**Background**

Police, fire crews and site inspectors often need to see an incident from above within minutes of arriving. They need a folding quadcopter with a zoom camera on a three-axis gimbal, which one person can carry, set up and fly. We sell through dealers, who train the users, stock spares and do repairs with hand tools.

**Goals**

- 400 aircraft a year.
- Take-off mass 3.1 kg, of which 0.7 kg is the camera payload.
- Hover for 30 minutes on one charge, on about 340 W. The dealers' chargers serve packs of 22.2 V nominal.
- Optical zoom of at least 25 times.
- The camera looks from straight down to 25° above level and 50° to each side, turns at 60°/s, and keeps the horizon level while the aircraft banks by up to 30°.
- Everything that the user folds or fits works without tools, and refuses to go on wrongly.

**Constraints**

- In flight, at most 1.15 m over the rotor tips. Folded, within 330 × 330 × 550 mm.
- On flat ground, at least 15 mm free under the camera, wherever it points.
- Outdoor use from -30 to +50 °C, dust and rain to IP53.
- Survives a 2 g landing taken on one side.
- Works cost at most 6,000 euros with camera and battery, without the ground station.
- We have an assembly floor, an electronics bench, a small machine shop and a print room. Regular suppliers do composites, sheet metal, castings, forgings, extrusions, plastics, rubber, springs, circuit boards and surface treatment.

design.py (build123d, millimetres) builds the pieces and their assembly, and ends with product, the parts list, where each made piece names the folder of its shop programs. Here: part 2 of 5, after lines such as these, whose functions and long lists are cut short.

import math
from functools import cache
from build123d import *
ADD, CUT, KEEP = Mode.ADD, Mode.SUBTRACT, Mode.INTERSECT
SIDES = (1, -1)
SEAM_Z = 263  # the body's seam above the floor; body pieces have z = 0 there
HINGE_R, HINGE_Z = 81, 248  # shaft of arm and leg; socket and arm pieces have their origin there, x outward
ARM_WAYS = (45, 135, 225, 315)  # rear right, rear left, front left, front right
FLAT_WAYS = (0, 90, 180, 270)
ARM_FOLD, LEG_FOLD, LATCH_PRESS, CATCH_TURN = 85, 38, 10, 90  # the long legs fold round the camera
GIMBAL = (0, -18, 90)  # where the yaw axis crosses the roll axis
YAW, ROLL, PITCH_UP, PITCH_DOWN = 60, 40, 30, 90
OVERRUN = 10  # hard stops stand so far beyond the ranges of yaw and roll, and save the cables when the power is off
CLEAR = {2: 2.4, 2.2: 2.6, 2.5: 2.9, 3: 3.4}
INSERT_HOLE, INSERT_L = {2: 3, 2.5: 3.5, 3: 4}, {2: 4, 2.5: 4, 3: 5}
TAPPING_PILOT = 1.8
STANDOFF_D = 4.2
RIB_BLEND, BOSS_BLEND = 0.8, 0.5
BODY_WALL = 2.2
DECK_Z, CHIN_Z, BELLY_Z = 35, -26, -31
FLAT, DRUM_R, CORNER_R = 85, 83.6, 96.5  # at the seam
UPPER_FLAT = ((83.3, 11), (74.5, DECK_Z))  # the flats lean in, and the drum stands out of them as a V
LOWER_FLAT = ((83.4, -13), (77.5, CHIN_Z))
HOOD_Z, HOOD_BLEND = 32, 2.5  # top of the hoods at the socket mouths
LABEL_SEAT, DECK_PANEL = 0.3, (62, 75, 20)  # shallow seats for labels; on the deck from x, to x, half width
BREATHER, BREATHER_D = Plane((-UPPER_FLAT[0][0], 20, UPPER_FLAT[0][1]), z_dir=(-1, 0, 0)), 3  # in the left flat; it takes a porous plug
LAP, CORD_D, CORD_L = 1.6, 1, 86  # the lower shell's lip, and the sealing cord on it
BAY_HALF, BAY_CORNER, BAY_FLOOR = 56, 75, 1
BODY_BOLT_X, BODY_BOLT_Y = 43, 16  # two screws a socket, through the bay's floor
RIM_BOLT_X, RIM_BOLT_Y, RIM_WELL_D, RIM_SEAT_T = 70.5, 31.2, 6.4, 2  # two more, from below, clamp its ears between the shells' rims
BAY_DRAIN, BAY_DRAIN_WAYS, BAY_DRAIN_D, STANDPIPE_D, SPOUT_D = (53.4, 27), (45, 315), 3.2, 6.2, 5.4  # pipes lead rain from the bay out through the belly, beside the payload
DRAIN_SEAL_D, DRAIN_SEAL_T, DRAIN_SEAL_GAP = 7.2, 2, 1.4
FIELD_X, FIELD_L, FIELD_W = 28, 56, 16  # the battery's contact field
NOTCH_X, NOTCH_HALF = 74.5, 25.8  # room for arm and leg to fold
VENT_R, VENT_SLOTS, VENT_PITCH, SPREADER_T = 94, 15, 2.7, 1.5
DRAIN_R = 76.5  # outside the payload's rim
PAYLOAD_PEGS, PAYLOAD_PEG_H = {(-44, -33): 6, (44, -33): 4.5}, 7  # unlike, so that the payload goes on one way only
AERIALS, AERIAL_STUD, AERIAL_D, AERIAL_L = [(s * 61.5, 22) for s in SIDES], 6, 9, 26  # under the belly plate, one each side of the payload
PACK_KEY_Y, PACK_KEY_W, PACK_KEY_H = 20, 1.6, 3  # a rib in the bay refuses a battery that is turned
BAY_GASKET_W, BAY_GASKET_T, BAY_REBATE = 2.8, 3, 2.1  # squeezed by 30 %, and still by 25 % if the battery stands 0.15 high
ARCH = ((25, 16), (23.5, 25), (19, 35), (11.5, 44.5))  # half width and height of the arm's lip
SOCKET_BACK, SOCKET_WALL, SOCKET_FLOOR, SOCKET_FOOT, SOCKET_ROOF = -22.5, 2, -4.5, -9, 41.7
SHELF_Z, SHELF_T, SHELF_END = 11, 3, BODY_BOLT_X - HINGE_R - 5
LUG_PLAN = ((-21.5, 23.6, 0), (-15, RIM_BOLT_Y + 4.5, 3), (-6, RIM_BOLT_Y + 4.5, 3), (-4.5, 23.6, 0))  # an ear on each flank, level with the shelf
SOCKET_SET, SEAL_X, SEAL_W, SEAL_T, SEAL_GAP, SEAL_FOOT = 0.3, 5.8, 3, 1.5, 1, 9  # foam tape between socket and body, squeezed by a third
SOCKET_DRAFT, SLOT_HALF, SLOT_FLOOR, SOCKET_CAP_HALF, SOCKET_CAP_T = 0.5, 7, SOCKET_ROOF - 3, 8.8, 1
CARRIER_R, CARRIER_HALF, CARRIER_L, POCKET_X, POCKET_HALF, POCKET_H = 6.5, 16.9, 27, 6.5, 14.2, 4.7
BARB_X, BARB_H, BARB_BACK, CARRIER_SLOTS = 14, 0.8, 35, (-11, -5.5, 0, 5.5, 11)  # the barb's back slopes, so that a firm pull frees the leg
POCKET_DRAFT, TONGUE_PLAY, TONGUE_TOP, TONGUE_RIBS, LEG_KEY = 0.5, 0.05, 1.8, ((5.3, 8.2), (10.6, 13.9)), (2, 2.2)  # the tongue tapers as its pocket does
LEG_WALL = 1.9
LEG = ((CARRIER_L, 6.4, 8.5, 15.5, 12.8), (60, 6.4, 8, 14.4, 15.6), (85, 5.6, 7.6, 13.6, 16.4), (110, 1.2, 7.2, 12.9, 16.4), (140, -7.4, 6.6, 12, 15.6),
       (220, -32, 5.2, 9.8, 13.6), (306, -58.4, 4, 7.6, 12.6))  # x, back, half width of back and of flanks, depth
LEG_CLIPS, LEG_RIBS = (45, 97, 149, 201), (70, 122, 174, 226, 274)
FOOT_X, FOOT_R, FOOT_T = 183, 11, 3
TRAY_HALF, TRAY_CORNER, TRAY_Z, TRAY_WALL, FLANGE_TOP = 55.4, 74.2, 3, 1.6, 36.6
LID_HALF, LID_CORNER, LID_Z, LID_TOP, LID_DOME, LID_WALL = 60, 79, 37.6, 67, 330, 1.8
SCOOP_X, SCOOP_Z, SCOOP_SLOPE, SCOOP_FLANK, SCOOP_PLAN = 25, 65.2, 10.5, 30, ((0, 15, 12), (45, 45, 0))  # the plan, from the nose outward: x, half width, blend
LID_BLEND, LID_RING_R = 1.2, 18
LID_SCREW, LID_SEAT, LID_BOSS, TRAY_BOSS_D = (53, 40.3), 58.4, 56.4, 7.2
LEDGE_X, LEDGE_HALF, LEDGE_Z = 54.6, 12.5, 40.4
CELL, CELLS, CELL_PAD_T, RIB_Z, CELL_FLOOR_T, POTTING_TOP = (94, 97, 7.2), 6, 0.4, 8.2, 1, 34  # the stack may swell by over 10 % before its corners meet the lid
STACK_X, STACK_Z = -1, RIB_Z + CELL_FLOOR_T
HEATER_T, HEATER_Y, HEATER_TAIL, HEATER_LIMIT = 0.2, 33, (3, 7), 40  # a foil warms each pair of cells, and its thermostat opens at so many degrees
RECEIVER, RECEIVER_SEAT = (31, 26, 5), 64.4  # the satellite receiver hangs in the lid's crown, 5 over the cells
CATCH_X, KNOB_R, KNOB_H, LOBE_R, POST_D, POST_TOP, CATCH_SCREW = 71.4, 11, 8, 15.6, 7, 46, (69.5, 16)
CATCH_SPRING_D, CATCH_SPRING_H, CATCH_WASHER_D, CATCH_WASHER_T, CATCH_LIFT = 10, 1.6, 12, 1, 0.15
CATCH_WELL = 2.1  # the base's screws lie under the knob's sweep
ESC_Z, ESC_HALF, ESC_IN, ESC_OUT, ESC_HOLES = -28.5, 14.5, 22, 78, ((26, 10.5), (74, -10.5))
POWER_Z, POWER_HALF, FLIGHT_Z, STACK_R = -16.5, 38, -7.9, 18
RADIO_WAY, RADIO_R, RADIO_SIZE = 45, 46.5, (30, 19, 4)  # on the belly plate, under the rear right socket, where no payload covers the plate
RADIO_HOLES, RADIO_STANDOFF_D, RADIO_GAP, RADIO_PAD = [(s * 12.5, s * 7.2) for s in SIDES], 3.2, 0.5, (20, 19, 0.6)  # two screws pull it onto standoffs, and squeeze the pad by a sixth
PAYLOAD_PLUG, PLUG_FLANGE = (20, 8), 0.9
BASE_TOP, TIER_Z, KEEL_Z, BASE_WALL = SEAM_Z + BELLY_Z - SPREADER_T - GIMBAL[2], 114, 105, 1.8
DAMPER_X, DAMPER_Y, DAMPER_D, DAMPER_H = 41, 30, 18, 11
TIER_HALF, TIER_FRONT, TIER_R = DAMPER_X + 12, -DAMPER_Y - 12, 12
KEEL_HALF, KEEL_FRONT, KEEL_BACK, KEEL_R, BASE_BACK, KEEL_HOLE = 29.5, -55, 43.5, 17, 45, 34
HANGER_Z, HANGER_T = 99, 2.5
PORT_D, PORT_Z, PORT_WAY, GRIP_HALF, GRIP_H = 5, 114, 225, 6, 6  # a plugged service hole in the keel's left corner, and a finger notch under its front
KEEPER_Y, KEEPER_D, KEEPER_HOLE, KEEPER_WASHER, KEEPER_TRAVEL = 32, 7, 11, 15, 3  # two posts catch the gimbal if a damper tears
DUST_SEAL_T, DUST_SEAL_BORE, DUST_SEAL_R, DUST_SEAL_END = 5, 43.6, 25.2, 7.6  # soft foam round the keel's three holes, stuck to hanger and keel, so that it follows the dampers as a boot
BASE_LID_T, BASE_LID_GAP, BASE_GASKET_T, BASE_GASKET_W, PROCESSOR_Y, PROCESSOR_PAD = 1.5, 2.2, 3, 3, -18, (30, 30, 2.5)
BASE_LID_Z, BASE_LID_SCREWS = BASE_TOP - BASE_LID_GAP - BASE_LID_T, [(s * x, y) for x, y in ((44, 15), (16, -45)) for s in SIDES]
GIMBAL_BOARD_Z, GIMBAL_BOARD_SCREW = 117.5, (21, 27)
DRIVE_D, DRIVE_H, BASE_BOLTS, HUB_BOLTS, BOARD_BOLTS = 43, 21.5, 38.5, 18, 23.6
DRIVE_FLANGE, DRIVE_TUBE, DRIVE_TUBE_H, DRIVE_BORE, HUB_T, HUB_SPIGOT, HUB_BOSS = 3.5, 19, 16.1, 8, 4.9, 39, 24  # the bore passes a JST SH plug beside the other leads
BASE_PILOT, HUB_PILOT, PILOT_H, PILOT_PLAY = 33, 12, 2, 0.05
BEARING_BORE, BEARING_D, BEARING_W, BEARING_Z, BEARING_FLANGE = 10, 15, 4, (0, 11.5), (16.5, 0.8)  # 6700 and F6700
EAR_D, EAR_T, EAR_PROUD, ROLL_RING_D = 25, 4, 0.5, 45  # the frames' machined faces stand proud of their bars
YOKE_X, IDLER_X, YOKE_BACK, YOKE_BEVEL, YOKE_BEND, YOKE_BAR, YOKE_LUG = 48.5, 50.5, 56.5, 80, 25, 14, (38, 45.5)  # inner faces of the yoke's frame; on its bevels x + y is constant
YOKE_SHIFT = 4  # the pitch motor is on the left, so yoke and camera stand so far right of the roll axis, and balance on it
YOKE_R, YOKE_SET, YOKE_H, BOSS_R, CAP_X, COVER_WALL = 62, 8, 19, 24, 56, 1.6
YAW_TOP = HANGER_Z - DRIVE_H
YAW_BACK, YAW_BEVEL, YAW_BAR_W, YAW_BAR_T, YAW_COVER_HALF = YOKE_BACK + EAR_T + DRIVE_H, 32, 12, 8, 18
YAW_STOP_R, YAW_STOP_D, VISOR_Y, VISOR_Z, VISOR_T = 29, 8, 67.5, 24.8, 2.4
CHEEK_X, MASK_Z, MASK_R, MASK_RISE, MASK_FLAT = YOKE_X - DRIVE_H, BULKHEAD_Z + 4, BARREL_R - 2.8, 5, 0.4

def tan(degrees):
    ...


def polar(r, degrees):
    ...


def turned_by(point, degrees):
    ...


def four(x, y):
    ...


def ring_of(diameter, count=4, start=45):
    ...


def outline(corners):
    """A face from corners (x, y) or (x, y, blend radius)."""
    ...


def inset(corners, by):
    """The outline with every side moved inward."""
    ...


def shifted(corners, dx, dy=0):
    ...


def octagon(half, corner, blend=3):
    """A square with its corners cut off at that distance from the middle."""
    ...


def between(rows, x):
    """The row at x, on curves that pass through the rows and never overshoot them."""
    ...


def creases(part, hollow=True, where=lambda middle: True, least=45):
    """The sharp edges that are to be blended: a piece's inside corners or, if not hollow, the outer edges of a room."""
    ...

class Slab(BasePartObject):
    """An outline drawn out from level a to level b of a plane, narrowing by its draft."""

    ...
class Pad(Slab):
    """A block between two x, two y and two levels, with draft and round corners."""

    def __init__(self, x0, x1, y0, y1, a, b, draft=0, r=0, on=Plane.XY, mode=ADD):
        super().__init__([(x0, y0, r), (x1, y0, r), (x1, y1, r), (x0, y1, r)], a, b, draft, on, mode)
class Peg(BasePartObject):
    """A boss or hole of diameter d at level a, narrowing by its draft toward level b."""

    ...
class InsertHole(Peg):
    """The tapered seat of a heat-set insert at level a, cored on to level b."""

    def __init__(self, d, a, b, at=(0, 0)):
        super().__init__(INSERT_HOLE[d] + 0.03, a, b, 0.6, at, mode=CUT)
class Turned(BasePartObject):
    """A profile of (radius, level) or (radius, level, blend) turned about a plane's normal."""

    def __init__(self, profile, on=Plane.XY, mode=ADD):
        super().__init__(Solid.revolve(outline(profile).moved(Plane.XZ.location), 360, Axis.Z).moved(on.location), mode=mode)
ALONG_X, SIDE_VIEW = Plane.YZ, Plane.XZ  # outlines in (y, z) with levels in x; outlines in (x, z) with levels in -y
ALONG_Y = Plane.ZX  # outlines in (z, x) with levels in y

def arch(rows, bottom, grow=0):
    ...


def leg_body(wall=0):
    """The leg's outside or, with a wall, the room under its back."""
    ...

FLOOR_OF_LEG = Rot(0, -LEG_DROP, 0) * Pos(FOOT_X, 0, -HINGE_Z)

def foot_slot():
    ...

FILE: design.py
@cache
def make_leg():
    tongue, (inner, outer) = TONGUE_RIBS[1][1], TONGUE_RIBS
    high = lambda x: POCKET_H - TONGUE_PLAY - (CARRIER_L - x) * tan(POCKET_DRAFT)
    crest, heel = high(BARB_X) + BARB_H, BARB_X + 0.15
    with BuildPart() as room:
        add(leg_body(LEG_WALL))
        Slab([(CARRIER_L + 2.1, -15), (CARRIER_L + 2.5, 15), (0, 15), (0, -15)], -30, 30, on=SIDE_VIEW, mode=CUT)
        for x in LEG_RIBS:
            _, z, _, _, depth = between(LEG, x)
            Pad(x - 0.8, x + 0.8, -20, 20, z + 1, z - depth + 2.5, 1, mode=CUT)
            fillet(creases(room.part, False, lambda p: abs(p.X - x) < 1 and p.Z > z - depth), BOSS_BLEND)
        for s in SIDES:  # the tongue's inner ribs run on to the first cross rib
            with BuildPart(mode=CUT):
                Pad(CARRIER_L, LEG_RIBS[0], s * inner[0], s * (inner[0] + 1.7), CARRIER_R, -CARRIER_R, 0.6)
                Slab([(CARRIER_L, 8), (CARRIER_L, -POCKET_H), (CARRIER_L + 12, -POCKET_H), (LEG_RIBS[0], 2), (LEG_RIBS[0], 8)], -20, 20, on=SIDE_VIEW, mode=KEEP)
        fillet(creases(room.part, False, lambda p: p.X < LEG_RIBS[0] and abs(p.Y) < inner[0] + 0.3 and p.Z > -POCKET_H), BOSS_BLEND)
    with BuildPart() as leg:
        add(leg_body())
        Pad(CARRIER_L - 0.04, CARRIER_L + 2.6, -LEG[0][3], LEG[0][3], -CARRIER_R + 0.1, CARRIER_R - 0.05, 1)
        with Locations(FLOOR_OF_LEG):
            Turned([(0, 0), (FOOT_R, 0), (FOOT_R, FOOT_T, 1.2), (0, FOOT_T)])
            Pad(-40, 40, -40, 40, -30, 0, mode=CUT)
        add(room.part, mode=CUT)
        with BuildPart():
            Pad(POCKET_X, CARRIER_L + 1, -tongue, tongue, -POCKET_H, POCKET_H, 0.6)
            Slab([(0, high(0)), (0, -high(0)), (30, -high(30)), (30, high(30))], -20, 20, on=SIDE_VIEW, mode=KEEP)
            with BuildPart(mode=CUT) as grooves:
                for y0, y1 in ((-inner[0], inner[0]), (inner[1], outer[0]), (-outer[0], -inner[1])):
                    Pad(POCKET_X - 2, CARRIER_L, y0, y1, -POCKET_H - 0.5, high(BARB_X) - TONGUE_TOP, 0.6)
                fillet(creases(grooves.part, False, lambda p: p.Z > -POCKET_H and p.X > POCKET_X), RIB_BLEND)
            for s in SIDES:  # lead-in
                Slab([(POCKET_X - 0.1, s * (POCKET_H - 0.9)), (POCKET_X + 1.3, s * POCKET_H), (POCKET_X - 0.1, s * POCKET_H)], -20, 20, on=SIDE_VIEW, mode=CUT)
        for s in SIDES:
            Pad(POCKET_X - 1, CARRIER_L - 1.5, s * 3.8, s * 5.1, 0, 6, mode=CUT)  # frees the snap arm
        Slab([(BARB_X - 4.4, crest - BARB_H - 0.1), (BARB_X - 1.7, crest), (heel - (BARB_H + 0.1) / tan(BARB_BACK), crest), (heel, crest - BARB_H - 0.1)], -3.6, 3.6, on=SIDE_VIEW)
        for x in LEG_CLIPS:  # slotted clips
            z = between(LEG, x)[1]
            Slab([(x - 4, -3.6), (x + 4, -3.6), (x + 4, 3.6), (x - 4, 3.6), (x - 4, 2.3), (x + 2.4, 2.3), (x + 2.4, -2.3), (x - 4, -2.3)], z - 4.5, z + 3, mode=CUT)
        add(foot_slot(), mode=CUT)
    return leg.part


# ---- Body
def flats(rows, wall):
    """Front view of two opposite flats, which lean in on an arc."""
    (y1, z1), (y2, z2) = rows
    bows = [Edge.make_three_point_arc((s * (FLAT - wall), 0), (s * (y1 - wall * 1.02), z1), (s * (y2 - wall * 1.13), z2)) for s in SIDES]
    return Face(Wire([*bows, *(Edge.make_line(bows[0] @ t, bows[1] @ t) for t in (0, 1))]))


@cache
def hull(side, wall=0):
    """The upper (1) or lower (-1) body's outside or, with a wall, the room inside it."""
    corner, drum = CORNER_R - wall, DRUM_R - wall
    with BuildPart() as body:
        if side > 0:
            Turned([(0, 0), (corner, 0), (corner - HOOD_Z * tan(3), HOOD_Z - wall, 2.6 - wall), (DRUM_R - 6, DECK_Z - 0.4 - wall), (0, DECK_Z - 0.4 - wall)])
        else:
            Turned([(0, 0), (corner, 0), (corner + CHIN_Z * tan(5), CHIN_Z + 2.5 + wall, 4 - wall), (DRUM_R - 6, CHIN_Z + 0.4 + wall), (0, CHIN_Z + 0.4 + wall)])
        for view in (ALONG_X, SIDE_VIEW):
            extrude(view * flats(UPPER_FLAT if side > 0 else LOWER_FLAT, wall), 110, both=True, mode=KEEP)
        if side > 0 and not wall:
            fillet([edge for face in body.faces().filter_by(GeomType.CYLINDER) for edge in face.edges() if edge.center().Z > 1], HOOD_BLEND)
        end, blend = (DECK_Z - wall, 0.8 * (wall in (0, BODY_WALL))) if side > 0 else (BELLY_Z + wall, 0 if wall else 1)
        Turned([(0, 0), (drum, 0), (drum - abs(end) * tan(1.6), end, blend), (0, end)])
    return body.part


def diagonal(way, corners):
    return [(*turned_by(c[:2], way), *c[2:]) for c in corners]


BODY_BOLTS = [turned_by((BODY_BOLT_X, s * BODY_BOLT_Y), way) for way in ARM_WAYS for s in SIDES]
RIM_BOLTS = [turned_by((RIM_BOLT_X, s * RIM_BOLT_Y), way) for way in ARM_WAYS for s in SIDES]
BAY_DRAINS = [turned_by(BAY_DRAIN, way) for way in BAY_DRAIN_WAYS]
BOSS_TOP = HINGE_Z - SEAM_Z + SHELF_Z  # shelves and ears lie on one level
STANDPIPE_TOP, SPOUT_Z = BAY_FLOOR - 2 - DRAIN_SEAL_GAP, BELLY_Z - SPREADER_T - 1
CATCH_WAYS = (315, 135)
CATCH_SCREWS = [turned_by((CATCH_SCREW[0], s * CATCH_SCREW[1]), way) for way in CATCH_WAYS for s in SIDES]
BATTERY_WAY = 135  # the contact field lies toward the rear left arm


MOUTH = shifted(inset(arch(ARCH, -20, -SOCKET_SET), -SEAL_GAP), 0, HINGE_Z - SEAM_Z)


@cache
def upper_body_moulding():
    bay, ceiling = diagonal(45, octagon(BAY_HALF, BAY_CORNER, 4)), DECK_Z - BODY_WALL
    with BuildPart() as room:
        add(hull(1, BODY_WALL))
        with PolarLocations(0, 4, 45):
            for s in SIDES:  # webs tie the rim screws' bosses to the wall
                Slab(shifted(diagonal(s * 30, [(0, -0.85), (22, -0.85), (22, 0.85), (0, 0.85)]), RIM_BOLT_X, s * RIM_BOLT_Y), DECK_Z - 1, LAP + 2, 0.5, mode=CUT)
        fillet(creases(room.part, False, lambda p: p.Z > LAP and min(math.dist((p.X, p.Y), at) for at in RIM_BOLTS) < 14 and min(abs(p.X), abs(p.Y)) < 33), BOSS_BLEND)
    with BuildPart() as tub:  # all that hangs from the deck
        Peg(2 * CORNER_R, ceiling, DECK_Z - 1)
        Slab(inset(bay, -2), DECK_Z - 1, BAY_FLOOR - 2, 1)
        Slab(inset(bay, -BAY_GASKET_W - 2.6), ceiling, ceiling - 3.6, 45)  # the wall slopes out round the gasket's rebate
        with PolarLocations(0, 4, 45):
            for s in SIDES:
                Peg(8, DECK_Z - 1, BOSS_TOP + SHELF_T, 0.5, at=(RIM_BOLT_X, s * RIM_BOLT_Y))
                Pad(BAY_HALF + 0.5, RIM_BOLT_X, s * RIM_BOLT_Y - 0.85, s * RIM_BOLT_Y + 0.85, DECK_Z - 1, 0.5, 0.5)  # web from the boss to the bay
                Pad(BAY_HALF + 0.5, HINGE_R + SEAL_X - 0.3, s * 7.6, s * 9.2, DECK_Z - 1, ARCH[-1][1] + HINGE_Z - SEAM_Z - SOCKET_SET + SOCKET_CAP_T, 1)  # holds the socket's roof and cap down
        fillet(creases(tub.part, least=30), RIB_BLEND)
        with PolarLocations(0, 4, 45):
            Pad(HINGE_R + SEAL_X + 0.4, HINGE_R + SEAL_X + SEAL_W - 0.4, -40, 40, DECK_Z, 0, 0.6)  # bears on the socket's seal
        with BuildPart(mode=KEEP):
            add(hull(1, BODY_WALL / 3))
            Slab(inset(bay, -3), 0, BAY_FLOOR - 2)
    with BuildPart() as bay_room:
        Slab(bay, DECK_Z, BAY_FLOOR, 1)
        with Locations(Rot(0, 0, BATTERY_WAY)):
            Pad(-BAY_HALF - 1, PACK_KEY_H + 0.6 - BAY_HALF, PACK_KEY_Y - PACK_KEY_W / 2 - 0.1, PACK_KEY_Y + PACK_KEY_W / 2 + 0.1, BAY_FLOOR - 0.5, DECK_Z - 4, 0.5, mode=CUT)
        fillet(creases(bay_room.part, False, lambda p: p.Z < DECK_Z - 1), RIB_BLEND)
    with BuildPart() as shell:
        add(hull(1))
        add(room.part, mode=CUT)
        add(tub.part)
        with BuildPart(mode=CUT):  # groove for the lower shell's lip and its cord
            add(hull(1, BODY_WALL / 2))
            add(hull(1, BODY_WALL + 0.2), mode=CUT)
            Pad(-110, 110, -110, 110, 0, LAP + 0.75 * CORD_D, mode=KEEP)
        with Locations(*RIM_BOLTS):
            InsertHole(3, BOSS_TOP + SHELF_T, DECK_Z - 1.8)
        with Locations(*CATCH_SCREWS):
            Peg(5.2, DECK_Z - 1, DECK_Z - 7.6, 1)
            Peg(TAPPING_PILOT, DECK_Z, DECK_Z - 6.8, mode=CUT)
        add(bay_room.part, mode=CUT)
        with BuildPart(mode=CUT) as rebate:
            Slab(inset(bay, -BAY_GASKET_W - BOSS_BLEND), DECK_Z, DECK_Z - BAY_REBATE)
            fillet(rebate.faces().sort_by(Axis.Z)[0].edges(), BOSS_BLEND)
        with PolarLocations(0, 4, 45):
            Slab(MOUTH, HINGE_R + SEAL_X, 110, on=ALONG_X, mode=CUT)
        with BuildPart(mode=CUT):  # holes in the bay's floor
            for places, d in ((BODY_BOLTS, CLEAR[3]), (BAY_DRAINS, BAY_DRAIN_D)):
                with Locations(*places):
                    Peg(d, BAY_FLOOR - 3, BAY_FLOOR + 1)
            Slab(diagonal(BATTERY_WAY, shifted(FIELD_OPENING, FIELD_X)), BAY_FLOOR - 3, BAY_FLOOR + 1)
        with PolarLocations(0, 2, BATTERY_WAY + 90):
            Pad(*DECK_PANEL[:2], -DECK_PANEL[2], DECK_PANEL[2], DECK_Z, DECK_Z - LABEL_SEAT, 20, r=2, mode=CUT)
    return shell.part


@cache
def make_upper_body():
    with BuildPart() as shell:
        add(upper_body_moulding())
        Peg(BREATHER_D, 2, -4, on=BREATHER, mode=CUT)
    return shell.part


def floor_opening():
    """The cross through which the boards on the heat spreader reach into the body."""
    return [(*turned_by((x, y), way), r) for way in FLAT_WAYS for x, y, r in ((31, -ESC_HALF - 0.6, 3), (ESC_OUT + 0.8, -ESC_HALF - 0.6, 1), (ESC_OUT + 0.8, ESC_HALF + 0.6, 1), (31, ESC_HALF + 0.6, 3))]


@cache
def make_lower_body():
    socket_foot = HINGE_Z - SEAM_Z + SOCKET_FOOT
    with BuildPart() as cheeks:
        with PolarLocations(0, 4, 45):
            Pad(NOTCH_X - 2.2, 110, -NOTCH_HALF - 2.2, NOTCH_HALF + 2.2, BELLY_Z, 0, 0.6)
            Pad(NOTCH_X - 3, HINGE_R + LUG_PLAN[-1][0] + 0.5, -NOTCH_HALF - 3, NOTCH_HALF + 3, BOSS_TOP - 0.3, 1, -1, mode=CUT)  # way for the socket's ears
        for at in RIM_BOLTS:
            Peg(RIM_WELL_D + 3.6, BELLY_Z, BOSS_TOP, 0.6, at=at)
        add(hull(-1, BODY_WALL / 2), mode=KEEP)
    with BuildPart() as shell:
        add(hull(-1))
        add(hull(-1, BODY_WALL), mode=CUT)
        with BuildPart() as lip:
            add(hull(1, BODY_WALL / 2 + 0.1))
            Pad(-110, 110, -110, 110, 0, LAP, mode=KEEP)
            extrude(hull(-1, BODY_WALL).faces().sort_by(Axis.Z)[-1], LAP, mode=CUT)
        add(cheeks.part)
        with PolarLocations(0, 4, 45):
            Pad(NOTCH_X - 0.1, 115, -NOTCH_HALF - 0.1, NOTCH_HALF + 0.1, BELLY_Z - 0.1, socket_foot + 0.1, 0.6, mode=CUT)
            Pad(NOTCH_X - 6, 115, -NOTCH_HALF + 0.05, NOTCH_HALF - 0.05, socket_foot, LAP + 1, -0.6, mode=CUT)  # the socket's floor rests here
        with Locations(*BODY_BOLTS):
            Peg(8.4, BELLY_Z + 1, BOSS_TOP, 1)
            for end in (BELLY_Z, BOSS_TOP):
                InsertHole(3, end, (BELLY_Z + BOSS_TOP) / 2)
        with Locations(*RIM_BOLTS):
            Peg(RIM_WELL_D + 0.3, BELLY_Z, BOSS_TOP - RIM_SEAT_T, 0.6, mode=CUT)
            Peg(CLEAR[3], BOSS_TOP - RIM_SEAT_T, BOSS_TOP, mode=CUT)
        with Locations(*BAY_DRAINS):
            Peg(STANDPIPE_D, BELLY_Z + 1, STANDPIPE_TOP, 0.5)
            Peg(SPOUT_D, BELLY_Z, SPOUT_Z, 1)
            for end in (SPOUT_Z, STANDPIPE_TOP):
                Peg(BAY_DRAIN_D, end, (SPOUT_Z + STANDPIPE_TOP) / 2, 0.5, mode=CUT)
        openings = [floor_opening(), diagonal(RADIO_WAY, shifted(oblong(RADIO_SIZE[0] / 2 + 3.5, RADIO_SIZE[1] / 2 + 0.6, 1), RADIO_R - 2.7)),
                    *(shifted(oblong(6.3, 9.3, 6), x, y - 3) for x, y in AERIALS)]  # room for the radio, and for the antennas' nuts
        with BuildPart(mode=CUT):
            for opening in openings:
                Slab(opening, BELLY_Z - 1, BELLY_Z + BODY_WALL + 0.3)
        for at, d in PAYLOAD_PEGS.items():
            tip = BELLY_Z - SPREADER_T - PAYLOAD_PEG_H
            Peg(d, BELLY_Z, tip + 2, 0.5, at=at)
            Peg(d - 0.12, tip + 2, tip, 28, at=at)
            Peg(d - 2.8, BELLY_Z + BODY_WALL, BELLY_Z - 2.5, 1, at=at, mode=CUT)
    return shell.part


ESC_STANDOFFS = [turned_by(at, way) for way in FLAT_WAYS for at in ESC_HOLES]
RADIO_STANDOFFS = [turned_by((RADIO_R + x, y), RADIO_WAY) for x, y in RADIO_HOLES]
STACK_POSTS = ring_of(2 * STACK_R, 4, 0)
THUMB_SCREWS = [at for at in BODY_BOLTS if at[1] < 0 and abs(at[0]) > abs(at[1])]


@cache
def make_heat_spreader():
    """The belly plate: it carries the boards and the radio, and sheds their heat from its underside and its slotted rim."""
    with BuildPart() as plate:
        with BuildSketch():
            Circle(VENT_R)
            with PolarLocations(0, 4, 45):
                add(outline([(NOTCH_X, -NOTCH_HALF - 1, 2), (120, -NOTCH_HALF - 13), (120, NOTCH_HALF + 13), (NOTCH_X, NOTCH_HALF + 1, 2)]), mode=CUT)
            for way in FLAT_WAYS:
                with PolarLocations(VENT_R - 6.2, VENT_SLOTS, way - VENT_PITCH * (VENT_SLOTS - 1) / 2, VENT_PITCH * VENT_SLOTS):
                    SlotOverall(8.2, 2, mode=CUT)
            with Locations(*BODY_BOLTS):
                Circle(CLEAR[3] / 2, mode=CUT)
            for places, d in ((RIM_BOLTS, RIM_WELL_D), (BAY_DRAINS, SPOUT_D + 0.6), (RADIO_STANDOFFS, RADIO_STANDOFF_D)):
                with Locations(*places):
                    Circle(d / 2, mode=CUT)
            with Locations(*ESC_STANDOFFS, *STACK_POSTS):
                Circle(STANDOFF_D / 2, mode=CUT)
            RectangleRounded(PAYLOAD_PLUG[0] + 0.4, PAYLOAD_PLUG[1] + 0.4, 1, mode=CUT)
            with PolarLocations(DRAIN_R, 4):
                Circle(1, mode=CUT)
            with Locations(*AERIALS):
                Circle(AERIAL_STUD / 2 + 0.2, mode=CUT)
            for at, d in PAYLOAD_PEGS.items():
                with Locations(at):
                    Circle(d / 2 + 0.2, mode=CUT)
            with PolarLocations(54, 1, BATTERY_WAY):  # lightening, behind the payload
                RectangleRounded(20, 30, 5, mode=CUT)
        extrude(amount=SPREADER_T)
    return plate.part


def make_thermal_pad(length, width, thick):
    with BuildPart() as pad:
        Pad(-length / 2, length / 2, -width / 2, width / 2, 0, thick, r=1)
    return pad.part


def oblong(half_x, half_y, r):
    return [(half_x, half_y, r), (-half_x, half_y, r), (-half_x, -half_y, r), (half_x, -half_y, r)]


def cut_sheet(thickness, edge, *holes):
    with BuildPart() as sheet:
        Slab(edge, 0, thickness)
        for hole in holes:
            Slab(hole, 0, thickness, mode=CUT)
    return sheet.part


FIELD_PITCH, FINGER_W = 3.3, 1.4
FIELD_PINS = [(s * 3.75, (k - 7.5) * FIELD_PITCH) for k in range(16) for s in SIDES]
FIELD_CONTACTS = {FIELD_PINS[2 * row + k]: (pins - 1) * FIELD_PITCH + FINGER_W for row, pins in ((1, 3), (4, 3), (6, 1), (7, 1), (8, 1), (9, 1), (11, 3), (14, 3)) for k in (0, 1)}  # place: width; a power leaf stands on three pins
FIELD_OPENING = oblong(FIELD_W / 2 + 0.4, FIELD_L / 2 + 0.4, 0.8)
FIELD_GASKET = (3, inset(FIELD_OPENING, -3.2), oblong(FIELD_W / 2, FIELD_L / 2, 0.8))  # thickness, edge, hole: it hugs the connector, and is a kerb when the battery is out


def make_connector_gasket():
    return cut_sheet(*FIELD_GASKET)


BAY_GASKET = (BAY_GASKET_T, inset(octagon(BAY_HALF, BAY_CORNER, 4), -BAY_GASKET_W), octagon(BAY_HALF, BAY_CORNER, 4))


def make_bay_gasket():
    return cut_sheet(*BAY_GASKET)


def make_drain_seal():
    return tube(DRAIN_SEAL_D, BAY_DRAIN_D, 0, DRAIN_SEAL_T)


# ---- Battery and its catches
LID_SCREWS = [turned_by((LID_SCREW[0], s * LID_SCREW[1]), way) for way in FLAT_WAYS for s in SIDES]
PACK_BOARD = (-18, 44, 38)  # from x, to x, half width
PACK_POSTS, PACK_POST_HOLE = {(40.5, -16): 3.9, (40.5, 16): 3.4, (15, -8): 3.4, (15, 16): 3.4, (-3, -20): 3.4, (-3, 18): 3.9}, 4  # they carry the cells' floor, and the thick two locate the board
PACK_Z = TRAY_Z + TRAY_WALL


TRAY = octagon(TRAY_HALF, TRAY_CORNER, 4)


def key_groove(wall=0):
    """The plan of the groove that the bay's rib runs in."""
    half, x, r = PACK_KEY_W / 2 + 0.9 + wall, PACK_KEY_H + 1.6 + wall - BAY_HALF, 1 + wall
    return [(-BAY_HALF - 2, PACK_KEY_Y - half), (x, PACK_KEY_Y - half, r), (x, PACK_KEY_Y + half, r), (-BAY_HALF - 2, PACK_KEY_Y + half)]


@cache
def tray_room():
    """The room inside the tray, between its bosses and ribs."""
    edge, across = LID_SCREW[1], PACK_BOARD[0] - 1.8
    with BuildPart() as room:
        Slab(inset(TRAY, TRAY_WALL - tan(1)), FLANGE_TOP + 1, PACK_Z, 1)
        with Locations(*LID_SCREWS):
            Peg(TRAY_BOSS_D, PACK_Z, LID_BOSS, 0.6, mode=CUT)
        for y in (-edge, 0, edge):  # ribs under the cells' floor, beside the board
            Pad(-54, 54 if y else across, y - 0.8, y + 0.8, PACK_Z, RIB_Z, 1, mode=CUT)
        for x in (-40, across):
            Pad(x - 0.8, x + 0.8, -edge, edge, PACK_Z, RIB_Z, 1, mode=CUT)
        Slab(key_groove(TRAY_WALL), TRAY_Z, DECK_Z - 2 + TRAY_WALL, 0.5, mode=CUT)
        fillet(creases(room.part, False, lambda p: p.Z < FLANGE_TOP), TRAY_WALL / 2)
    return room.part


@cache
def make_battery_tray():
    with BuildPart() as tray:
        Slab(TRAY, FLANGE_TOP, TRAY_Z, 1)
        fillet(tray.faces().sort_by(Axis.Z)[0].edges(), 1.5 * TRAY_WALL)
        Slab(octagon(LID_HALF - 0.3, LID_CORNER - 0.3, 4), DECK_Z, FLANGE_TOP)
        fillet(creases(tray.part), TRAY_WALL / 2)
        add(tray_room(), mode=CUT)
        with Locations(*LID_SCREWS):  # the bosses run on above the flange
            Peg(TRAY_BOSS_D - 0.7, FLANGE_TOP, LID_BOSS, 0.6)
        with BuildPart():
            for at, d in PACK_POSTS.items():
                Peg(d, PACK_Z, RIB_Z - 0.5, 0.5, at=at)
                Peg(d - 0.06, RIB_Z - 0.5, RIB_Z, 30, at=at)
        with PolarLocations(0, 4), Locations(*((LID_SCREW[0], s * LID_SCREW[1]) for s in SIDES)):
            Slab([(-2, -1.9, 1.8), (5, -1.9), (5, 1.9), (-2, 1.9, 1.8)], TRAY_Z - 0.1, DECK_Z, 0.6, mode=CUT)  # each boss is cored from below
            InsertHole(2, LID_BOSS, FLANGE_TOP + 0.6)
        Slab(key_groove(), TRAY_Z - 0.1, DECK_Z - 2, 0.5, mode=CUT)
        Slab(shifted(FIELD_OPENING, FIELD_X), TRAY_Z - 1, PACK_Z, mode=CUT)
    return tray.part


SCOOP = [*SCOOP_PLAN, *((x, -y, r) for x, y, r in SCOOP_PLAN[::-1])]
SCOOP_FLOOR = Plane(Pos(SCOOP_X, 0, SCOOP_Z) * Rot(0, SCOOP_SLOPE, 0))

@cache
def lid_body(wall=0):
    crown = LID_TOP - wall
    with BuildPart() as body:
        Slab(inset(octagon(LID_HALF, LID_CORNER, 4), wall), LID_Z, LID_TOP + 1, 2)
        with BuildSketch(SIDE_VIEW) as dome:
            with BuildLine():
                rim = RadiusArc((0, crown), (90, crown - LID_DOME + math.sqrt(LID_DOME**2 - 90**2)), LID_DOME)
                Polyline(rim @ 1, (90, 20), (0, 20), rim @ 0)
            make_face()
        revolve(axis=Axis.Z, mode=KEEP)
        with PolarLocations(0, 4):  # four scoops between the ridges
            Slab(inset(SCOOP, -wall * tan(SCOOP_FLANK / 2)), -wall, 3 - wall, SCOOP_FLANK - 90, on=SCOOP_FLOOR, mode=CUT)
        if not wall:
            skirt = [face for face in body.faces() if abs(face.normal_at().Z) < 0.1]
            fillet([edge for face in skirt for edge in face.edges() if edge.bounding_box().min.Z > LID_Z + 5], LID_BLEND)
        with PolarLocations(0, 2):  # ledges for the catches
            Pad(LEDGE_X - wall - 0.5, 70, -LEDGE_HALF - wall - 0.5, LEDGE_HALF + wall + 0.5, LID_TOP + 1, LEDGE_Z - wall, 1.5, r=2 + wall, mode=CUT)
    return body.part


@cache
def make_battery_lid():
    with BuildPart() as room:
        add(lid_body(LID_WALL))
        fillet(creases(room.part, False, lambda p: p.Z > LEDGE_Z), LID_WALL / 2)
        with Locations(*LID_SCREWS):
            Peg(7.4, LID_TOP, LID_BOSS, 1, mode=CUT)
        x, y = RECEIVER[0] / 2, RECEIVER[1] / 2
        for s in SIDES:  # the receiver is bonded on four lands, between two ribs
            Pad(-x, x - 5, s * (y - 0.8), s * (y + 0.4), LID_TOP, RECEIVER_SEAT - 1.5, 1, mode=CUT)
            for land in (2, 7):
                Pad(-x, x - 5, s * land, s * (land + 2), LID_TOP, RECEIVER_SEAT, 1, mode=CUT)
    with BuildPart() as lid:
        add(lid_body())
        add(room.part, mode=CUT)
        with PolarLocations(0, 2):  # ramps: the catches' lobes ride up them and press the battery home
            Slab([(LID_HALF - 2, LEDGE_Z + 0.1), (LID_HALF + 0.5, LEDGE_Z - 0.9), (LID_HALF + 0.5, LEDGE_Z + 0.1)], -LEDGE_HALF, LEDGE_HALF, on=SIDE_VIEW, mode=CUT)
        level = LID_TOP - LID_RING_R**2 / (2 * LID_DOME)
        Turned([(LID_RING_R - 1.4, level + 0.5), (LID_RING_R, level - LABEL_SEAT - 0.1, 0.8), (LID_RING_R + 1.4, level + 0.5)], mode=CUT)  # ring round the crown
        with BuildPart(mode=CUT):  # seat of the label, in the scoop toward the rear right arm
            with Locations(Rot(0, 0, -90)):
                Slab(inset(SCOOP, 2), -LABEL_SEAT, 0.2, -20, on=SCOOP_FLOOR)
            Pad(-60, 60, 3.8 - LID_HALF, 0, LID_Z, LID_TOP, -3, mode=KEEP)
        with Locations(*LID_SCREWS):
            Peg(4.8, LID_TOP, LID_SEAT, 1, mode=CUT)
            Peg(CLEAR[2], LID_BOSS - 1, LID_TOP, mode=CUT)
    return lid.part


LID_GASKET = (1.5, octagon(LID_HALF - 0.2, LID_CORNER - 0.2, 4), octagon(LID_HALF - 3.3, LID_CORNER - 3.3, 1))
CELL_PAD, CELL_CUSHION = (CELL_PAD_T, oblong(CELL[0] / 2, CELL[1] / 2, 4)), (9, oblong(3, 18, 2))
CELL_FLOOR = (CELL_FLOOR_T, oblong(CELL[0] / 2, CELL[1] / 2, 3))


def make_lid_gasket():
    return cut_sheet(*LID_GASKET)


def make_cell_pad():
    return cut_sheet(*CELL_PAD)


def make_cell_cushion():
    return cut_sheet(*CELL_CUSHION)


def make_cell_floor():
    return cut_sheet(*CELL_FLOOR)


def make_cell_heater():
    """Bought. Its tail, toward +x, carries the leads and the cut-outs."""
    with BuildPart() as foil:
        Slab(CELL_PAD[1], 0, HEATER_T)
        Pad(0, CELL[0] / 2 + HEATER_TAIL[0], HEATER_Y - HEATER_TAIL[1] / 2, HEATER_Y + HEATER_TAIL[1] / 2, 0, HEATER_T)
    return foil.part


def make_potting():
    """Foam, poured between the cells and the tray: it holds the stack's lower half sideways, and beds the tabs and straps there. The upper cells are held by their glued pads and heaters, and by the lid's cushions."""
    with BuildPart() as foam:
        add(tray_room())
        Pad(-70, 70, -70, 70, STACK_Z, POTTING_TOP, mode=KEEP)
        Slab(shifted(CELL_FLOOR[1], STACK_X), RIB_Z, FLANGE_TOP, mode=CUT)
        for levels, piece in ((CELL_LEVELS, cell_tabs()), (HEATER_LEVELS, make_cell_heater())):
            with Locations(*((STACK_X, 0, z) for z in levels)):
                add(piece, mode=CUT)
    return foam.part


CATCH_BASE = [(-10.6, -20.5, 2), (2, -20.5, 5), (11.5, -8, 8), (11.5, 8, 8), (2, 20.5, 5), (-10.6, 20.5, 2)]
STOP_PEG_R, STOP_PEG_D, KNOB_Z = 7.6, 3.4, LEDGE_Z - DECK_Z


@cache
def make_catch_base():
    """Origin on the deck, under the knob's axis. The knob bears on its top out to the rim."""
    top = KNOB_Z
    screws = [(CATCH_SCREW[0] - CATCH_X, s * CATCH_SCREW[1]) for s in SIDES]
    with BuildPart() as base:
        Slab(CATCH_BASE, 0, top, 8)
        Slab(inset(CATCH_BASE, 1.8), 0, top - 1.8, 8, mode=CUT)
        Peg(POST_D + 0.1, top - 1, POST_TOP - DECK_Z, 0.5)
        Peg(POST_D + 0.6, top - 1, 0, 1)
        Pad(screws[0][0] - 0.75, screws[0][0] + 0.75, -CATCH_SCREW[1], CATCH_SCREW[1], top - 1, 0, 1)
        Peg(INSERT_HOLE[3], 0, POST_TOP - DECK_Z, mode=CUT)
        Peg(STOP_PEG_D, top - 1, KNOB_Z + 2, at=(STOP_PEG_R, 0))
        for at in screws:
            Peg(6.8, top - 1, 0, 2, at=at)
            Peg(4.8, top, top - CATCH_WELL, at=at, mode=CUT)
            Peg(CLEAR[2.2], 0, top, at=at, mode=CUT)
    return base.part


@cache
def make_catch_knob():
    """Its lobe lies over the battery's ledge, toward -x; a quarter turn frees it. Under its spring of 100 N it tips on its rim at 44 N on the lobe; the soft gaskets and the contacts push each lobe with 21 N."""
    top = POST_TOP - LEDGE_Z
    with BuildPart() as knob:
        Turned([(0, 0), (KNOB_R, 0), (KNOB_R - 0.4, KNOB_H - 1.2), (KNOB_R - 1.6, KNOB_H), (0, KNOB_H)])
        Slab([(-6, -8), (-LOBE_R + 0.9, -4.8, 2), (-LOBE_R, 0, 9), (-LOBE_R + 0.9, 4.8, 2), (-6, 8)], 0, 2.6, 8)
        Slab([(-2.6, -8), (-2, -16.5, 1.5), (2, -16.5, 1.5), (2.6, -8)], 0, KNOB_H - 3.4, 3)  # thumb tab
        with PolarLocations(KNOB_R + 2.4, 6, 0):  # grip
            Peg(6.4, KNOB_H, 3.2, 3, mode=CUT)
        Peg(POST_D + 0.4, 0, KNOB_H, mode=CUT)
        Peg(CATCH_SPRING_D + 0.6, KNOB_H, top - CATCH_SPRING_H, mode=CUT)
        Peg(CATCH_WASHER_D + 0.6, KNOB_H, top - CATCH_LIFT, mode=CUT)  # the washer stops the knob here, 0.2 up at the lobe
        with BuildSketch() as track:  # the base's peg stops at both ends
            SlotArc(Edge.make_circle(STOP_PEG_R, start_angle=-CATCH_TURN + 1.1, end_angle=-1.1), STOP_PEG_D + 0.3)
        extrude(amount=2.4, mode=CUT)
        with BuildSketch():
            SlotArc(Edge.make_circle(STOP_PEG_R - 0.2, start_angle=40, end_angle=230), 3.4)
        extrude(amount=2.4, mode=CUT)
    return knob.part


# ---- Payload base: x and y from the gimbal's middle
DAMPERS = four(DAMPER_X, DAMPER_Y)
THUMB_PLACES = [(x, y - GIMBAL[1]) for x, y in THUMB_SCREWS]
PEG_PLACES = {(x, y - GIMBAL[1]): d for (x, y), d in PAYLOAD_PEGS.items()}
PLUG_Y = -GIMBAL[1]
KEEPERS, KEEPER_TOP = [(0, s * KEEPER_Y) for s in SIDES], KEEL_Z + BASE_WALL + KEEPER_TRAVEL
YAW_STOP_WAY = YAW + OVERRUN + math.degrees(math.asin((YAW_COVER_HALF + YAW_STOP_D / 2) / YAW_STOP_R))  # from the back; the yaw arm's flank meets the post
YAW_STOPS, YAW_STOP_FOOT = [polar(YAW_STOP_R, 90 + s * YAW_STOP_WAY) for s in SIDES], YAW_TOP - 1.5 - HANGER_Z


def base_rim():
    """The plan of the base's top, where the keel's round front stands out of the tier."""
    centre = KEEL_HALF - KEEL_R
    turn = math.degrees(math.acos((KEEL_FRONT + KEEL_R - TIER_FRONT) / KEEL_R))
    half = [(centre + KEEL_R * tan(turn / 2), KEEL_FRONT, KEEL_R - 0.2), (centre + polar(KEEL_R, turn)[1], TIER_FRONT, 0), (TIER_HALF, TIER_FRONT, TIER_R), (TIER_HALF, BASE_BACK, TIER_R)]
    return half + [(-x, y, r) for x, y, r in half[::-1]]


@cache
def base_body(wall=0):
    with BuildPart() as body:
        Pad(wall - TIER_HALF, TIER_HALF - wall, TIER_FRONT + wall, BASE_BACK - wall, BASE_TOP, TIER_Z + wall, 1.5, r=TIER_R - wall)
        Pad(wall - KEEL_HALF, KEEL_HALF - wall, KEEL_FRONT + wall, KEEL_BACK - wall, BASE_TOP, KEEL_Z + wall, 1.5, r=KEEL_R - wall)
        fillet(body.faces().sort_by(Axis.Z)[0].edges(), 3.5 - wall)
    return body.part


PORT = Plane((KEEL_R - KEEL_HALF, KEEL_FRONT + KEEL_R, PORT_Z), z_dir=(*polar(1, PORT_WAY), 0)).offset(KEEL_R - (BASE_TOP - PORT_Z) * tan(1.5))


@cache
def payload_base_moulding():
    peg_floor = BASE_TOP - PAYLOAD_PEG_H - 1
    with BuildPart() as room:
        add(base_body(BASE_WALL))
        fillet(creases(room.part, False, lambda p: p.Z < BASE_TOP - 0.1), BASE_WALL / 2)
        for at in THUMB_PLACES:
            Peg(7.6, TIER_Z, BASE_TOP, 1, at=at, mode=CUT)
        for at, d in PEG_PLACES.items():
            Peg(d + 4.2, TIER_Z, BASE_TOP, 1, at=at, mode=CUT)
        for at in BASE_LID_SCREWS:
            Peg(7, KEEL_Z, BASE_LID_Z, 0.6, at=at, mode=CUT)
        for at in four(*GIMBAL_BOARD_SCREW):
            Peg(6.6, KEEL_Z, GIMBAL_BOARD_Z, 1, at=at, mode=CUT)
        fillet(creases(room.part, False, lambda p: p.Z < GIMBAL_BOARD_Z - 0.1), BOSS_BLEND)
    with BuildPart() as base:
        add(base_body())
        fillet(creases(base.part), BASE_WALL / 2)
        add(room.part, mode=CUT)
        for at in THUMB_PLACES:
            InsertHole(3, TIER_Z, BASE_TOP, at)
        for at, d in PEG_PLACES.items():
            Peg(d + 0.3, BASE_TOP, peg_floor, 0.5, at=at, mode=CUT)
            Peg(d + 1.9, BASE_TOP, BASE_TOP - 1.2, 35, at=at, mode=CUT)
            Peg(d + 0.8, TIER_Z, peg_floor - BASE_WALL, 1, at=at, mode=CUT)
        for at in BASE_LID_SCREWS:
            InsertHole(2.5, BASE_LID_Z, (KEEL_Z if abs(at[0]) < KEEL_HALF else TIER_Z) + BASE_WALL, at)
        for at in four(*GIMBAL_BOARD_SCREW):
            InsertHole(2.5, GIMBAL_BOARD_Z, KEEL_Z + BASE_WALL, at)
        fillet(creases(base.part), BOSS_BLEND)
        for at in DAMPERS:
            Peg(CLEAR[3], TIER_Z - 1, TIER_Z + 3, at=at, mode=CUT)
        for d, at in ((KEEL_HOLE, (0, 0)), *((KEEPER_HOLE, at) for at in KEEPERS)):
            Peg(d, KEEL_Z - 1, KEEL_Z + 3, at=at, mode=CUT)
        Slab([(KEEL_FRONT, KEEL_Z - 1), (KEEL_FRONT + 4, KEEL_Z - 1), (KEEL_FRONT + 1.8, KEEL_Z + 2.6), (KEEL_FRONT + 1.4, KEEL_Z + GRIP_H), (KEEL_FRONT, KEEL_Z + GRIP_H)], -GRIP_HALF, GRIP_HALF, on=ALONG_X, mode=CUT)
    return base.part


@cache
def make_payload_base():
    with BuildPart() as base:
        add(payload_base_moulding())
        Peg(PORT_D, 1, -3, on=PORT, mode=CUT)
    return base.part


def make_blanking_plug():
    with BuildPart() as plug:
        Turned([(0, -3), (PORT_D / 2 - 0.4, -3), (PORT_D / 2 + 0.1, -2.2), (PORT_D / 2 + 0.1, 0), (PORT_D / 2 + 0.8, 0), (PORT_D / 2 + 0.8, 0.8, 0.6), (0, 0.8)])
    return plug.part


def make_payload_lid():
    with BuildPart() as lid:
        with BuildSketch():
            add(outline(inset(base_rim(), BASE_WALL + 0.4)))
            with Locations(*BASE_LID_SCREWS):
                Circle(CLEAR[2.5] / 2, mode=CUT)
            with Locations(*THUMB_PLACES):
                Circle(3.7, mode=CUT)
            for at, d in PEG_PLACES.items():
                with Locations(at):
                    Circle(d / 2 + 2, mode=CUT)
            with Locations((0, PLUG_Y)):
                RectangleRounded(PAYLOAD_PLUG[0] + 0.4, PAYLOAD_PLUG[1] + 0.4, 1, mode=CUT)
        extrude(amount=BASE_LID_T)
    return lid.part


BASE_GASKET = (BASE_GASKET_T, inset(base_rim(), BASE_WALL - 0.2), inset(base_rim(), BASE_WALL - 0.2 + BASE_GASKET_W))  # lies on the lid, and presses on the base's wall and the belly plate


def make_payload_gasket():
    return cut_sheet(*BASE_GASKET)


SEAL_FLANK = math.degrees(math.asin((DUST_SEAL_R - DUST_SEAL_END) / KEEPER_Y))
DUST_SEAL = [(*polar(DUST_SEAL_R / f(math.radians(SEAL_FLANK)), way + turn), r) for way in (0, 180) for turn, f, r in ((0, math.cos, DUST_SEAL_R), (90, math.sin, DUST_SEAL_END))]
DUST_SEAL_HOLES = [(DUST_SEAL_BORE, (0, 0)), *((KEEPER_D, at) for at in KEEPERS)]


def make_dust_seal():
    """Open-cell foam of 3 kPa: it adds a twentieth to the dampers' stiffness."""
    with BuildPart() as seal:
        Slab(DUST_SEAL, 0, DUST_SEAL_T)
        for d, at in DUST_SEAL_HOLES:
            Peg(d, 0, DUST_SEAL_T, at=at, mode=CUT)
    return seal.part


@cache
def make_gimbal_hanger():
    """The cross that hangs on the dampers and carries the yaw drive; its underside is z = 0."""
    cup, post = TIER_Z - DAMPER_H - HANGER_Z, KEEPER_TOP - HANGER_Z
    with BuildPart() as hanger:
        Slab(inset(DUST_SEAL, -0.3), 0, HANGER_T)
        for x, y in DAMPERS:
            way, reach = math.degrees(math.atan2(y, x)), math.hypot(x, y)
            Slab(diagonal(way, [(15, -12), (reach, -8), (reach, 8), (15, 12)]), 0, HANGER_T)
            for s in SIDES:
                Slab(diagonal(way, [(26.5, s * 8.9), (reach - 5, s * 6.9), (reach - 5, s * 8.5), (26.5, s * 10.5)]), HANGER_T, HANGER_T + 1.6, 2)
        for at in DAMPERS:
            Peg(DAMPER_D + 4.4, 0, cup + 1.6, 2, at=at)
            Peg(DAMPER_D + 0.8, cup + 2, cup, at=at, mode=CUT)
            Peg(DAMPER_D, 0, cup - HANGER_T, at=at, mode=CUT)
            Peg(CLEAR[3], 0, cup, at=at, mode=CUT)
        for at in YAW_STOPS:
            Peg(YAW_STOP_D + 0.3, 0, YAW_STOP_FOOT, 0.5, at=at)
            Peg(YAW_STOP_D - 3.2, HANGER_T, YAW_STOP_FOOT + 1.8, 0.5, at=at, mode=CUT)
        for at in KEEPERS:
            Peg(KEEPER_D + 0.2, HANGER_T, post, 0.6, at=at)
            InsertHole(3, post, 0, at)
        Peg(BASE_PILOT + 0.1, 0, HANGER_T, mode=CUT)
        for at in ring_of(BASE_BOLTS, 4, 0):
            Peg(CLEAR[2.5], 0, HANGER_T, at=at, mode=CUT)
    return hanger.part


# ---- Gimbal drive, the same on all axes: the base's mounting face is z = 0
CLIP_T, CLIP_GROOVE, CLIP_ROOM, PRELOAD_H = 0.46, 9.4, 0.5, 0.7  # a spiral ring holds the wave washer that preloads the bearings
MAGNET_D, MAGNET_H, SHAFT_END = 14, 3, -5.3  # the Hall sensors lie 2.2 from the magnet's middle plane, on the flat top of its axial field
DRIVE_LIP_D, HUB_SHOULDER_D, ENCODER_ROOM = 13.8, 11.2, 30.6
ENCODER_SCREWS, LEAD_HOLE, LEAD_HOLE_D = ring_of(BOARD_BOLTS, 2, 45), polar(12.4, 135), 3
STATOR_D, STATOR_Z, STATOR_STACK, RING_D, RING_Z, RING_TOP, HUB_RIM_T = 35, 7, 6, 42, 5, 18.2, 0.8
IDLER_FLOAT, IDLER_FLANGE_T = 1, 1.5

LEAD_IN, GLUE_GAP, SEAT_Z = 0.3, 0.015, BEARING_Z[1] + BEARING_W
STATOR_SEAT, ROTOR_SEAT, JOURNAL = DRIVE_TUBE / 2 - GLUE_GAP, HUB_SPIGOT / 2 - GLUE_GAP, BEARING_BORE / 2 - 0.01
BASE_SPIGOT, HUB_NOSE, HUB_TOP = (BASE_PILOT - PILOT_PLAY) / 2, (HUB_PILOT - PILOT_PLAY) / 2, DRIVE_H + PILOT_H
BASE_BORE = [(ENCODER_ROOM / 2, -PILOT_H), (ENCODER_ROOM / 2, 0), (BEARING_D / 2 + LEAD_IN, 0), (BEARING_D / 2 + GLUE_GAP, LEAD_IN), (BEARING_D / 2 + GLUE_GAP, SEAT_Z),
             (DRIVE_LIP_D / 2, SEAT_Z), (DRIVE_LIP_D / 2, DRIVE_TUBE_H)]
BASE_RIM = [(BASE_SPIGOT - LEAD_IN, -PILOT_H), (BASE_SPIGOT, LEAD_IN - PILOT_H), (BASE_SPIGOT, 0), (DRIVE_D / 2 - LEAD_IN, 0), (DRIVE_D / 2, LEAD_IN), (DRIVE_D / 2, DRIVE_FLANGE)]
BASE_TUBE = [(STATOR_SEAT - LEAD_IN, DRIVE_TUBE_H), (STATOR_SEAT, DRIVE_TUBE_H - LEAD_IN), (STATOR_SEAT, STATOR_Z), (DRIVE_TUBE / 2 + 0.8, STATOR_Z), (DRIVE_TUBE / 2 + 0.8, DRIVE_FLANGE)]
HUB_OUTSIDE = [(JOURNAL - LEAD_IN, SHAFT_END), (JOURNAL, SHAFT_END + LEAD_IN), (JOURNAL, SEAT_Z), (HUB_SHOULDER_D / 2, SEAT_Z), (HUB_SHOULDER_D / 2, DRIVE_H - HUB_T),
               (ROTOR_SEAT - LEAD_IN, DRIVE_H - HUB_T), (ROTOR_SEAT, DRIVE_H - HUB_T + LEAD_IN), (ROTOR_SEAT, RING_TOP), (RING_D / 2, RING_TOP)]
HUB_FRONT = [(HUB_NOSE - LEAD_IN, HUB_TOP), (HUB_NOSE, HUB_TOP - LEAD_IN), (HUB_NOSE, DRIVE_H), (HUB_BOSS / 2, DRIVE_H), (HUB_BOSS / 2, RING_TOP + HUB_RIM_T), (RING_D / 2, RING_TOP + HUB_RIM_T)]
SPACER_D, SPACER_L = BEARING_D - 0.1, BEARING_Z[1] - BEARING_Z[0] - BEARING_W
IDLER_Z, IDLER_SEAT = BEARING_FLANGE[1] - BEARING_W, IDLER_X + EAR_T - CHEEK_X
IDLER_END, IDLER_STEP, IDLER_TOP = IDLER_Z - LEAD_IN, IDLER_Z + BEARING_W + IDLER_FLOAT, IDLER_SEAT + IDLER_FLANGE_T
IDLER_OUTSIDE = [(JOURNAL - LEAD_IN, IDLER_END), (JOURNAL, IDLER_END + LEAD_IN), (JOURNAL, IDLER_STEP), (HUB_NOSE - LEAD_IN, IDLER_STEP), (HUB_NOSE, IDLER_STEP + LEAD_IN), (HUB_NOSE, IDLER_SEAT),
                 (HUB_BOSS / 2, IDLER_SEAT), (HUB_BOSS / 2, IDLER_TOP)]


def cable_bore(top, end):
    """A hollow shaft's bore, with both edges broken for the leads."""
    r = DRIVE_BORE / 2
    return [(r + LEAD_IN, top), (r, top - LEAD_IN), (r, end + LEAD_IN), (r + LEAD_IN, end)]


def make_drive_base():
    with BuildPart() as base:
        Turned(BASE_RIM + BASE_TUBE[::-1] + BASE_BORE[::-1])
        for at in ring_of(BASE_BOLTS, 4, 0):
            Peg(2.5, 0, DRIVE_FLANGE, at=at, mode=CUT)
        for at in ENCODER_SCREWS:
            Peg(2, 0, DRIVE_FLANGE, at=at, mode=CUT)
        Peg(LEAD_HOLE_D, 0, DRIVE_FLANGE, at=LEAD_HOLE, mode=CUT)
    return base.part


def make_drive_hub():
    groove = BEARING_Z[0] - PRELOAD_H
    with BuildPart() as hub:
        Turned(HUB_OUTSIDE + HUB_FRONT[::-1] + cable_bore(HUB_TOP, SHAFT_END))
        Turned([(CLIP_GROOVE / 2, groove), (6, groove), (6, groove - CLIP_ROOM), (CLIP_GROOVE / 2, groove - CLIP_ROOM)], mode=CUT)
        for at in ring_of(HUB_BOLTS):
            Peg(2.5, DRIVE_H - HUB_T, DRIVE_H, at=at, mode=CUT)
    return hub.part


def make_bearing_spacer():
    """Holds the two outer rings apart."""
    return tube(SPACER_D, DRIVE_LIP_D, 0, SPACER_L)


def make_idler_pin():
    """Goes in through the yoke's right ear when the camera is in place, and floats in the idler bearing."""
    with BuildPart() as pin:
        Turned(IDLER_OUTSIDE + cable_bore(IDLER_TOP, IDLER_END))
        for at in ring_of(HUB_BOLTS):
            Peg(CLEAR[2.5], IDLER_SEAT, IDLER_TOP, at=at, mode=CUT)
    return pin.part


# ---- Yoke and yaw arm: y runs back from the gimbal's middle
YOKE_LUGS = [(s * YOKE_LUG[0], YOKE_LUG[1]) for s in SIDES]
# The seat of each ear, looking the way that it is machined from: pitch motor, roll motor, idler
YOKE_EARS = [ALONG_X.offset(-YOKE_X), ALONG_Y.offset(YOKE_BACK + EAR_T).shift_origin((-YOKE_SHIFT, YOKE_BACK + EAR_T, 0)), ALONG_X.offset(IDLER_X + EAR_T)]
YAW_EAR, YAW_RING = Plane.XY.offset(YAW_TOP), ALONG_Y.offset(YAW_BACK).reverse()
YAW_BAR_SCREWS = [(40, YAW_TOP - EAR_PROUD - YAW_BAR_T / 2), (YAW_BACK + EAR_PROUD + YAW_BAR_T / 2, 37)]  # (y, z); they hold the covers
YAW_BAR_THREAD = 5.5


@cache
def yoke_casting(stock=0):
    left, thick = YOKE_X + EAR_PROUD, EAR_T - EAR_PROUD
    inner = [(IDLER_X, -9, 0), (IDLER_X, YOKE_BEVEL - IDLER_X, YOKE_BEND), (YOKE_BEVEL - YOKE_BACK, YOKE_BACK, YOKE_BEND), (YOKE_BACK - YOKE_BEVEL, YOKE_BACK, YOKE_BEND),
             (-left, YOKE_BEVEL - left, YOKE_BEND), (-left, -9, 0)]
    with BuildPart() as frame:
        Slab(inset(inner, -thick), -YOKE_BAR / 2, YOKE_BAR / 2)
        Slab(inner, -YOKE_BAR / 2, YOKE_BAR / 2, mode=CUT)
        Pad(-60, 60, -20, 0, -10, 10, mode=CUT)
        for ear in YOKE_EARS:
            Peg(EAR_D, -EAR_T, stock, on=ear)
        for at in YOKE_LUGS:
            Peg(7, -YOKE_BAR / 2, YOKE_BAR / 2, at=at)
    return frame.part


@cache
def make_yoke_frame():
    with BuildPart() as frame:
        add(yoke_casting())
        for ear, hole in zip(YOKE_EARS, (CLEAR[2.5], CLEAR[2.5], 2.5)):
            Peg(HUB_PILOT, -EAR_T, 0, on=ear, mode=CUT)
            for at in ring_of(HUB_BOLTS):
                Peg(hole, -EAR_T, 0, at=at, on=ear, mode=CUT)
        for at in YOKE_LUGS:
            Peg(CLEAR[2.5], -YOKE_BAR / 2, YOKE_BAR / 2, at=at, mode=CUT)
    return frame.part


@cache
def yaw_casting(stock=0):
    front, top = YAW_BACK + EAR_PROUD, YAW_TOP - EAR_PROUD
    back, under, knee = front + YAW_BAR_T, top - YAW_BAR_T, YAW_BAR_T * tan(22.5)
    side = [(front, 19), (YAW_BACK + EAR_T, 19), (back, 31, 10), (back, top - YAW_BEVEL, 18), (back - YAW_BEVEL, top, 18), (9, top), (9, YAW_TOP - EAR_T), (12, YAW_TOP - EAR_T, 4), (28, under, 10),
            (back - YAW_BEVEL - knee, under, 18 - YAW_BAR_T), (front, top - YAW_BEVEL - knee, 18 - YAW_BAR_T)]
    with BuildPart() as frame:
        Slab(side, -YAW_BAR_W / 2, YAW_BAR_W / 2, on=ALONG_X)
        Peg(EAR_D, -EAR_T, stock, on=YAW_EAR)
        Peg(ROLL_RING_D, -EAR_T, stock, on=YAW_RING)
        Slab([(-16, 15), (16, 15), (YAW_BAR_W / 2, 30), (-YAW_BAR_W / 2, 30)], -front, -YAW_BACK - EAR_T, on=SIDE_VIEW)
        Peg(BASE_PILOT - 2 * stock, -EAR_T, stock, on=YAW_RING, mode=CUT)
    return frame.part


@cache
def make_yaw_frame():
    with BuildPart() as frame:
        add(yaw_casting())
        Peg(HUB_PILOT, -EAR_T, 0, on=YAW_EAR, mode=CUT)
        for seat, bolts in ((YAW_EAR, HUB_BOLTS), (YAW_RING, BASE_BOLTS)):
            for at in ring_of(bolts):
                Peg(CLEAR[2.5], -EAR_T, 0, at=at, on=seat, mode=CUT)
        for at in YAW_BAR_SCREWS:
            Peg(2.05, -YAW_BAR_W / 2, YAW_BAR_W / 2, at=at, on=ALONG_X, mode=CUT)
            for s in SIDES:
                Peg(2.5, s * YAW_BAR_W / 2, s * (YAW_BAR_W / 2 - YAW_BAR_THREAD), at=at, on=ALONG_X, mode=CUT)
    return frame.part


def roll_axis(side):
    """Where it crosses the upper (1) or lower (-1) yoke cover, which are both drawn with their backs up."""
    return -side * YOKE_SHIFT


@cache
def yoke_body(side, wall=0):
    """One half of the yoke's outside or, with a wall, the room under it."""
    inner = YOKE_X + 0.3 - 3 * bool(wall)
    band = [(inner, 0), (YOKE_R - wall, 0), (YOKE_R - 0.9 - wall, 9, 25), (YOKE_R - 3.6 - wall, YOKE_H - wall, 2.6 - wall), (inner + 0.5, YOKE_H + 1.2 - wall)]
    with BuildPart() as body:
        revolve(SIDE_VIEW.offset(-YOKE_SET) * outline(band), Axis((0, YOKE_SET, 0), (0, 0, 1)), 180)
        for s in SIDES:
            Slab([(s * x, z, *r) for x, z, *r in band], -YOKE_SET, 0, on=SIDE_VIEW)
            Peg(2 * (BOSS_R - wall), s * (YOKE_X + 0.1 - 3 * bool(wall)), s * (YOKE_R + 1), on=ALONG_X)
        with BuildPart() as boss:
            Peg(2 * (BOSS_R - wall), YOKE_BACK - 6.5, YOKE_R + YOKE_SET + 2 + wall, at=(0, roll_axis(side)), on=ALONG_Y)
            if not wall:  # its front follows the band
                Peg(2 * inner + 0.4, -1, 30, -1.5, at=(0, YOKE_SET), mode=CUT)
        Pad(-90, 90, -40, 90, 0, 40, mode=KEEP)
    return body.part
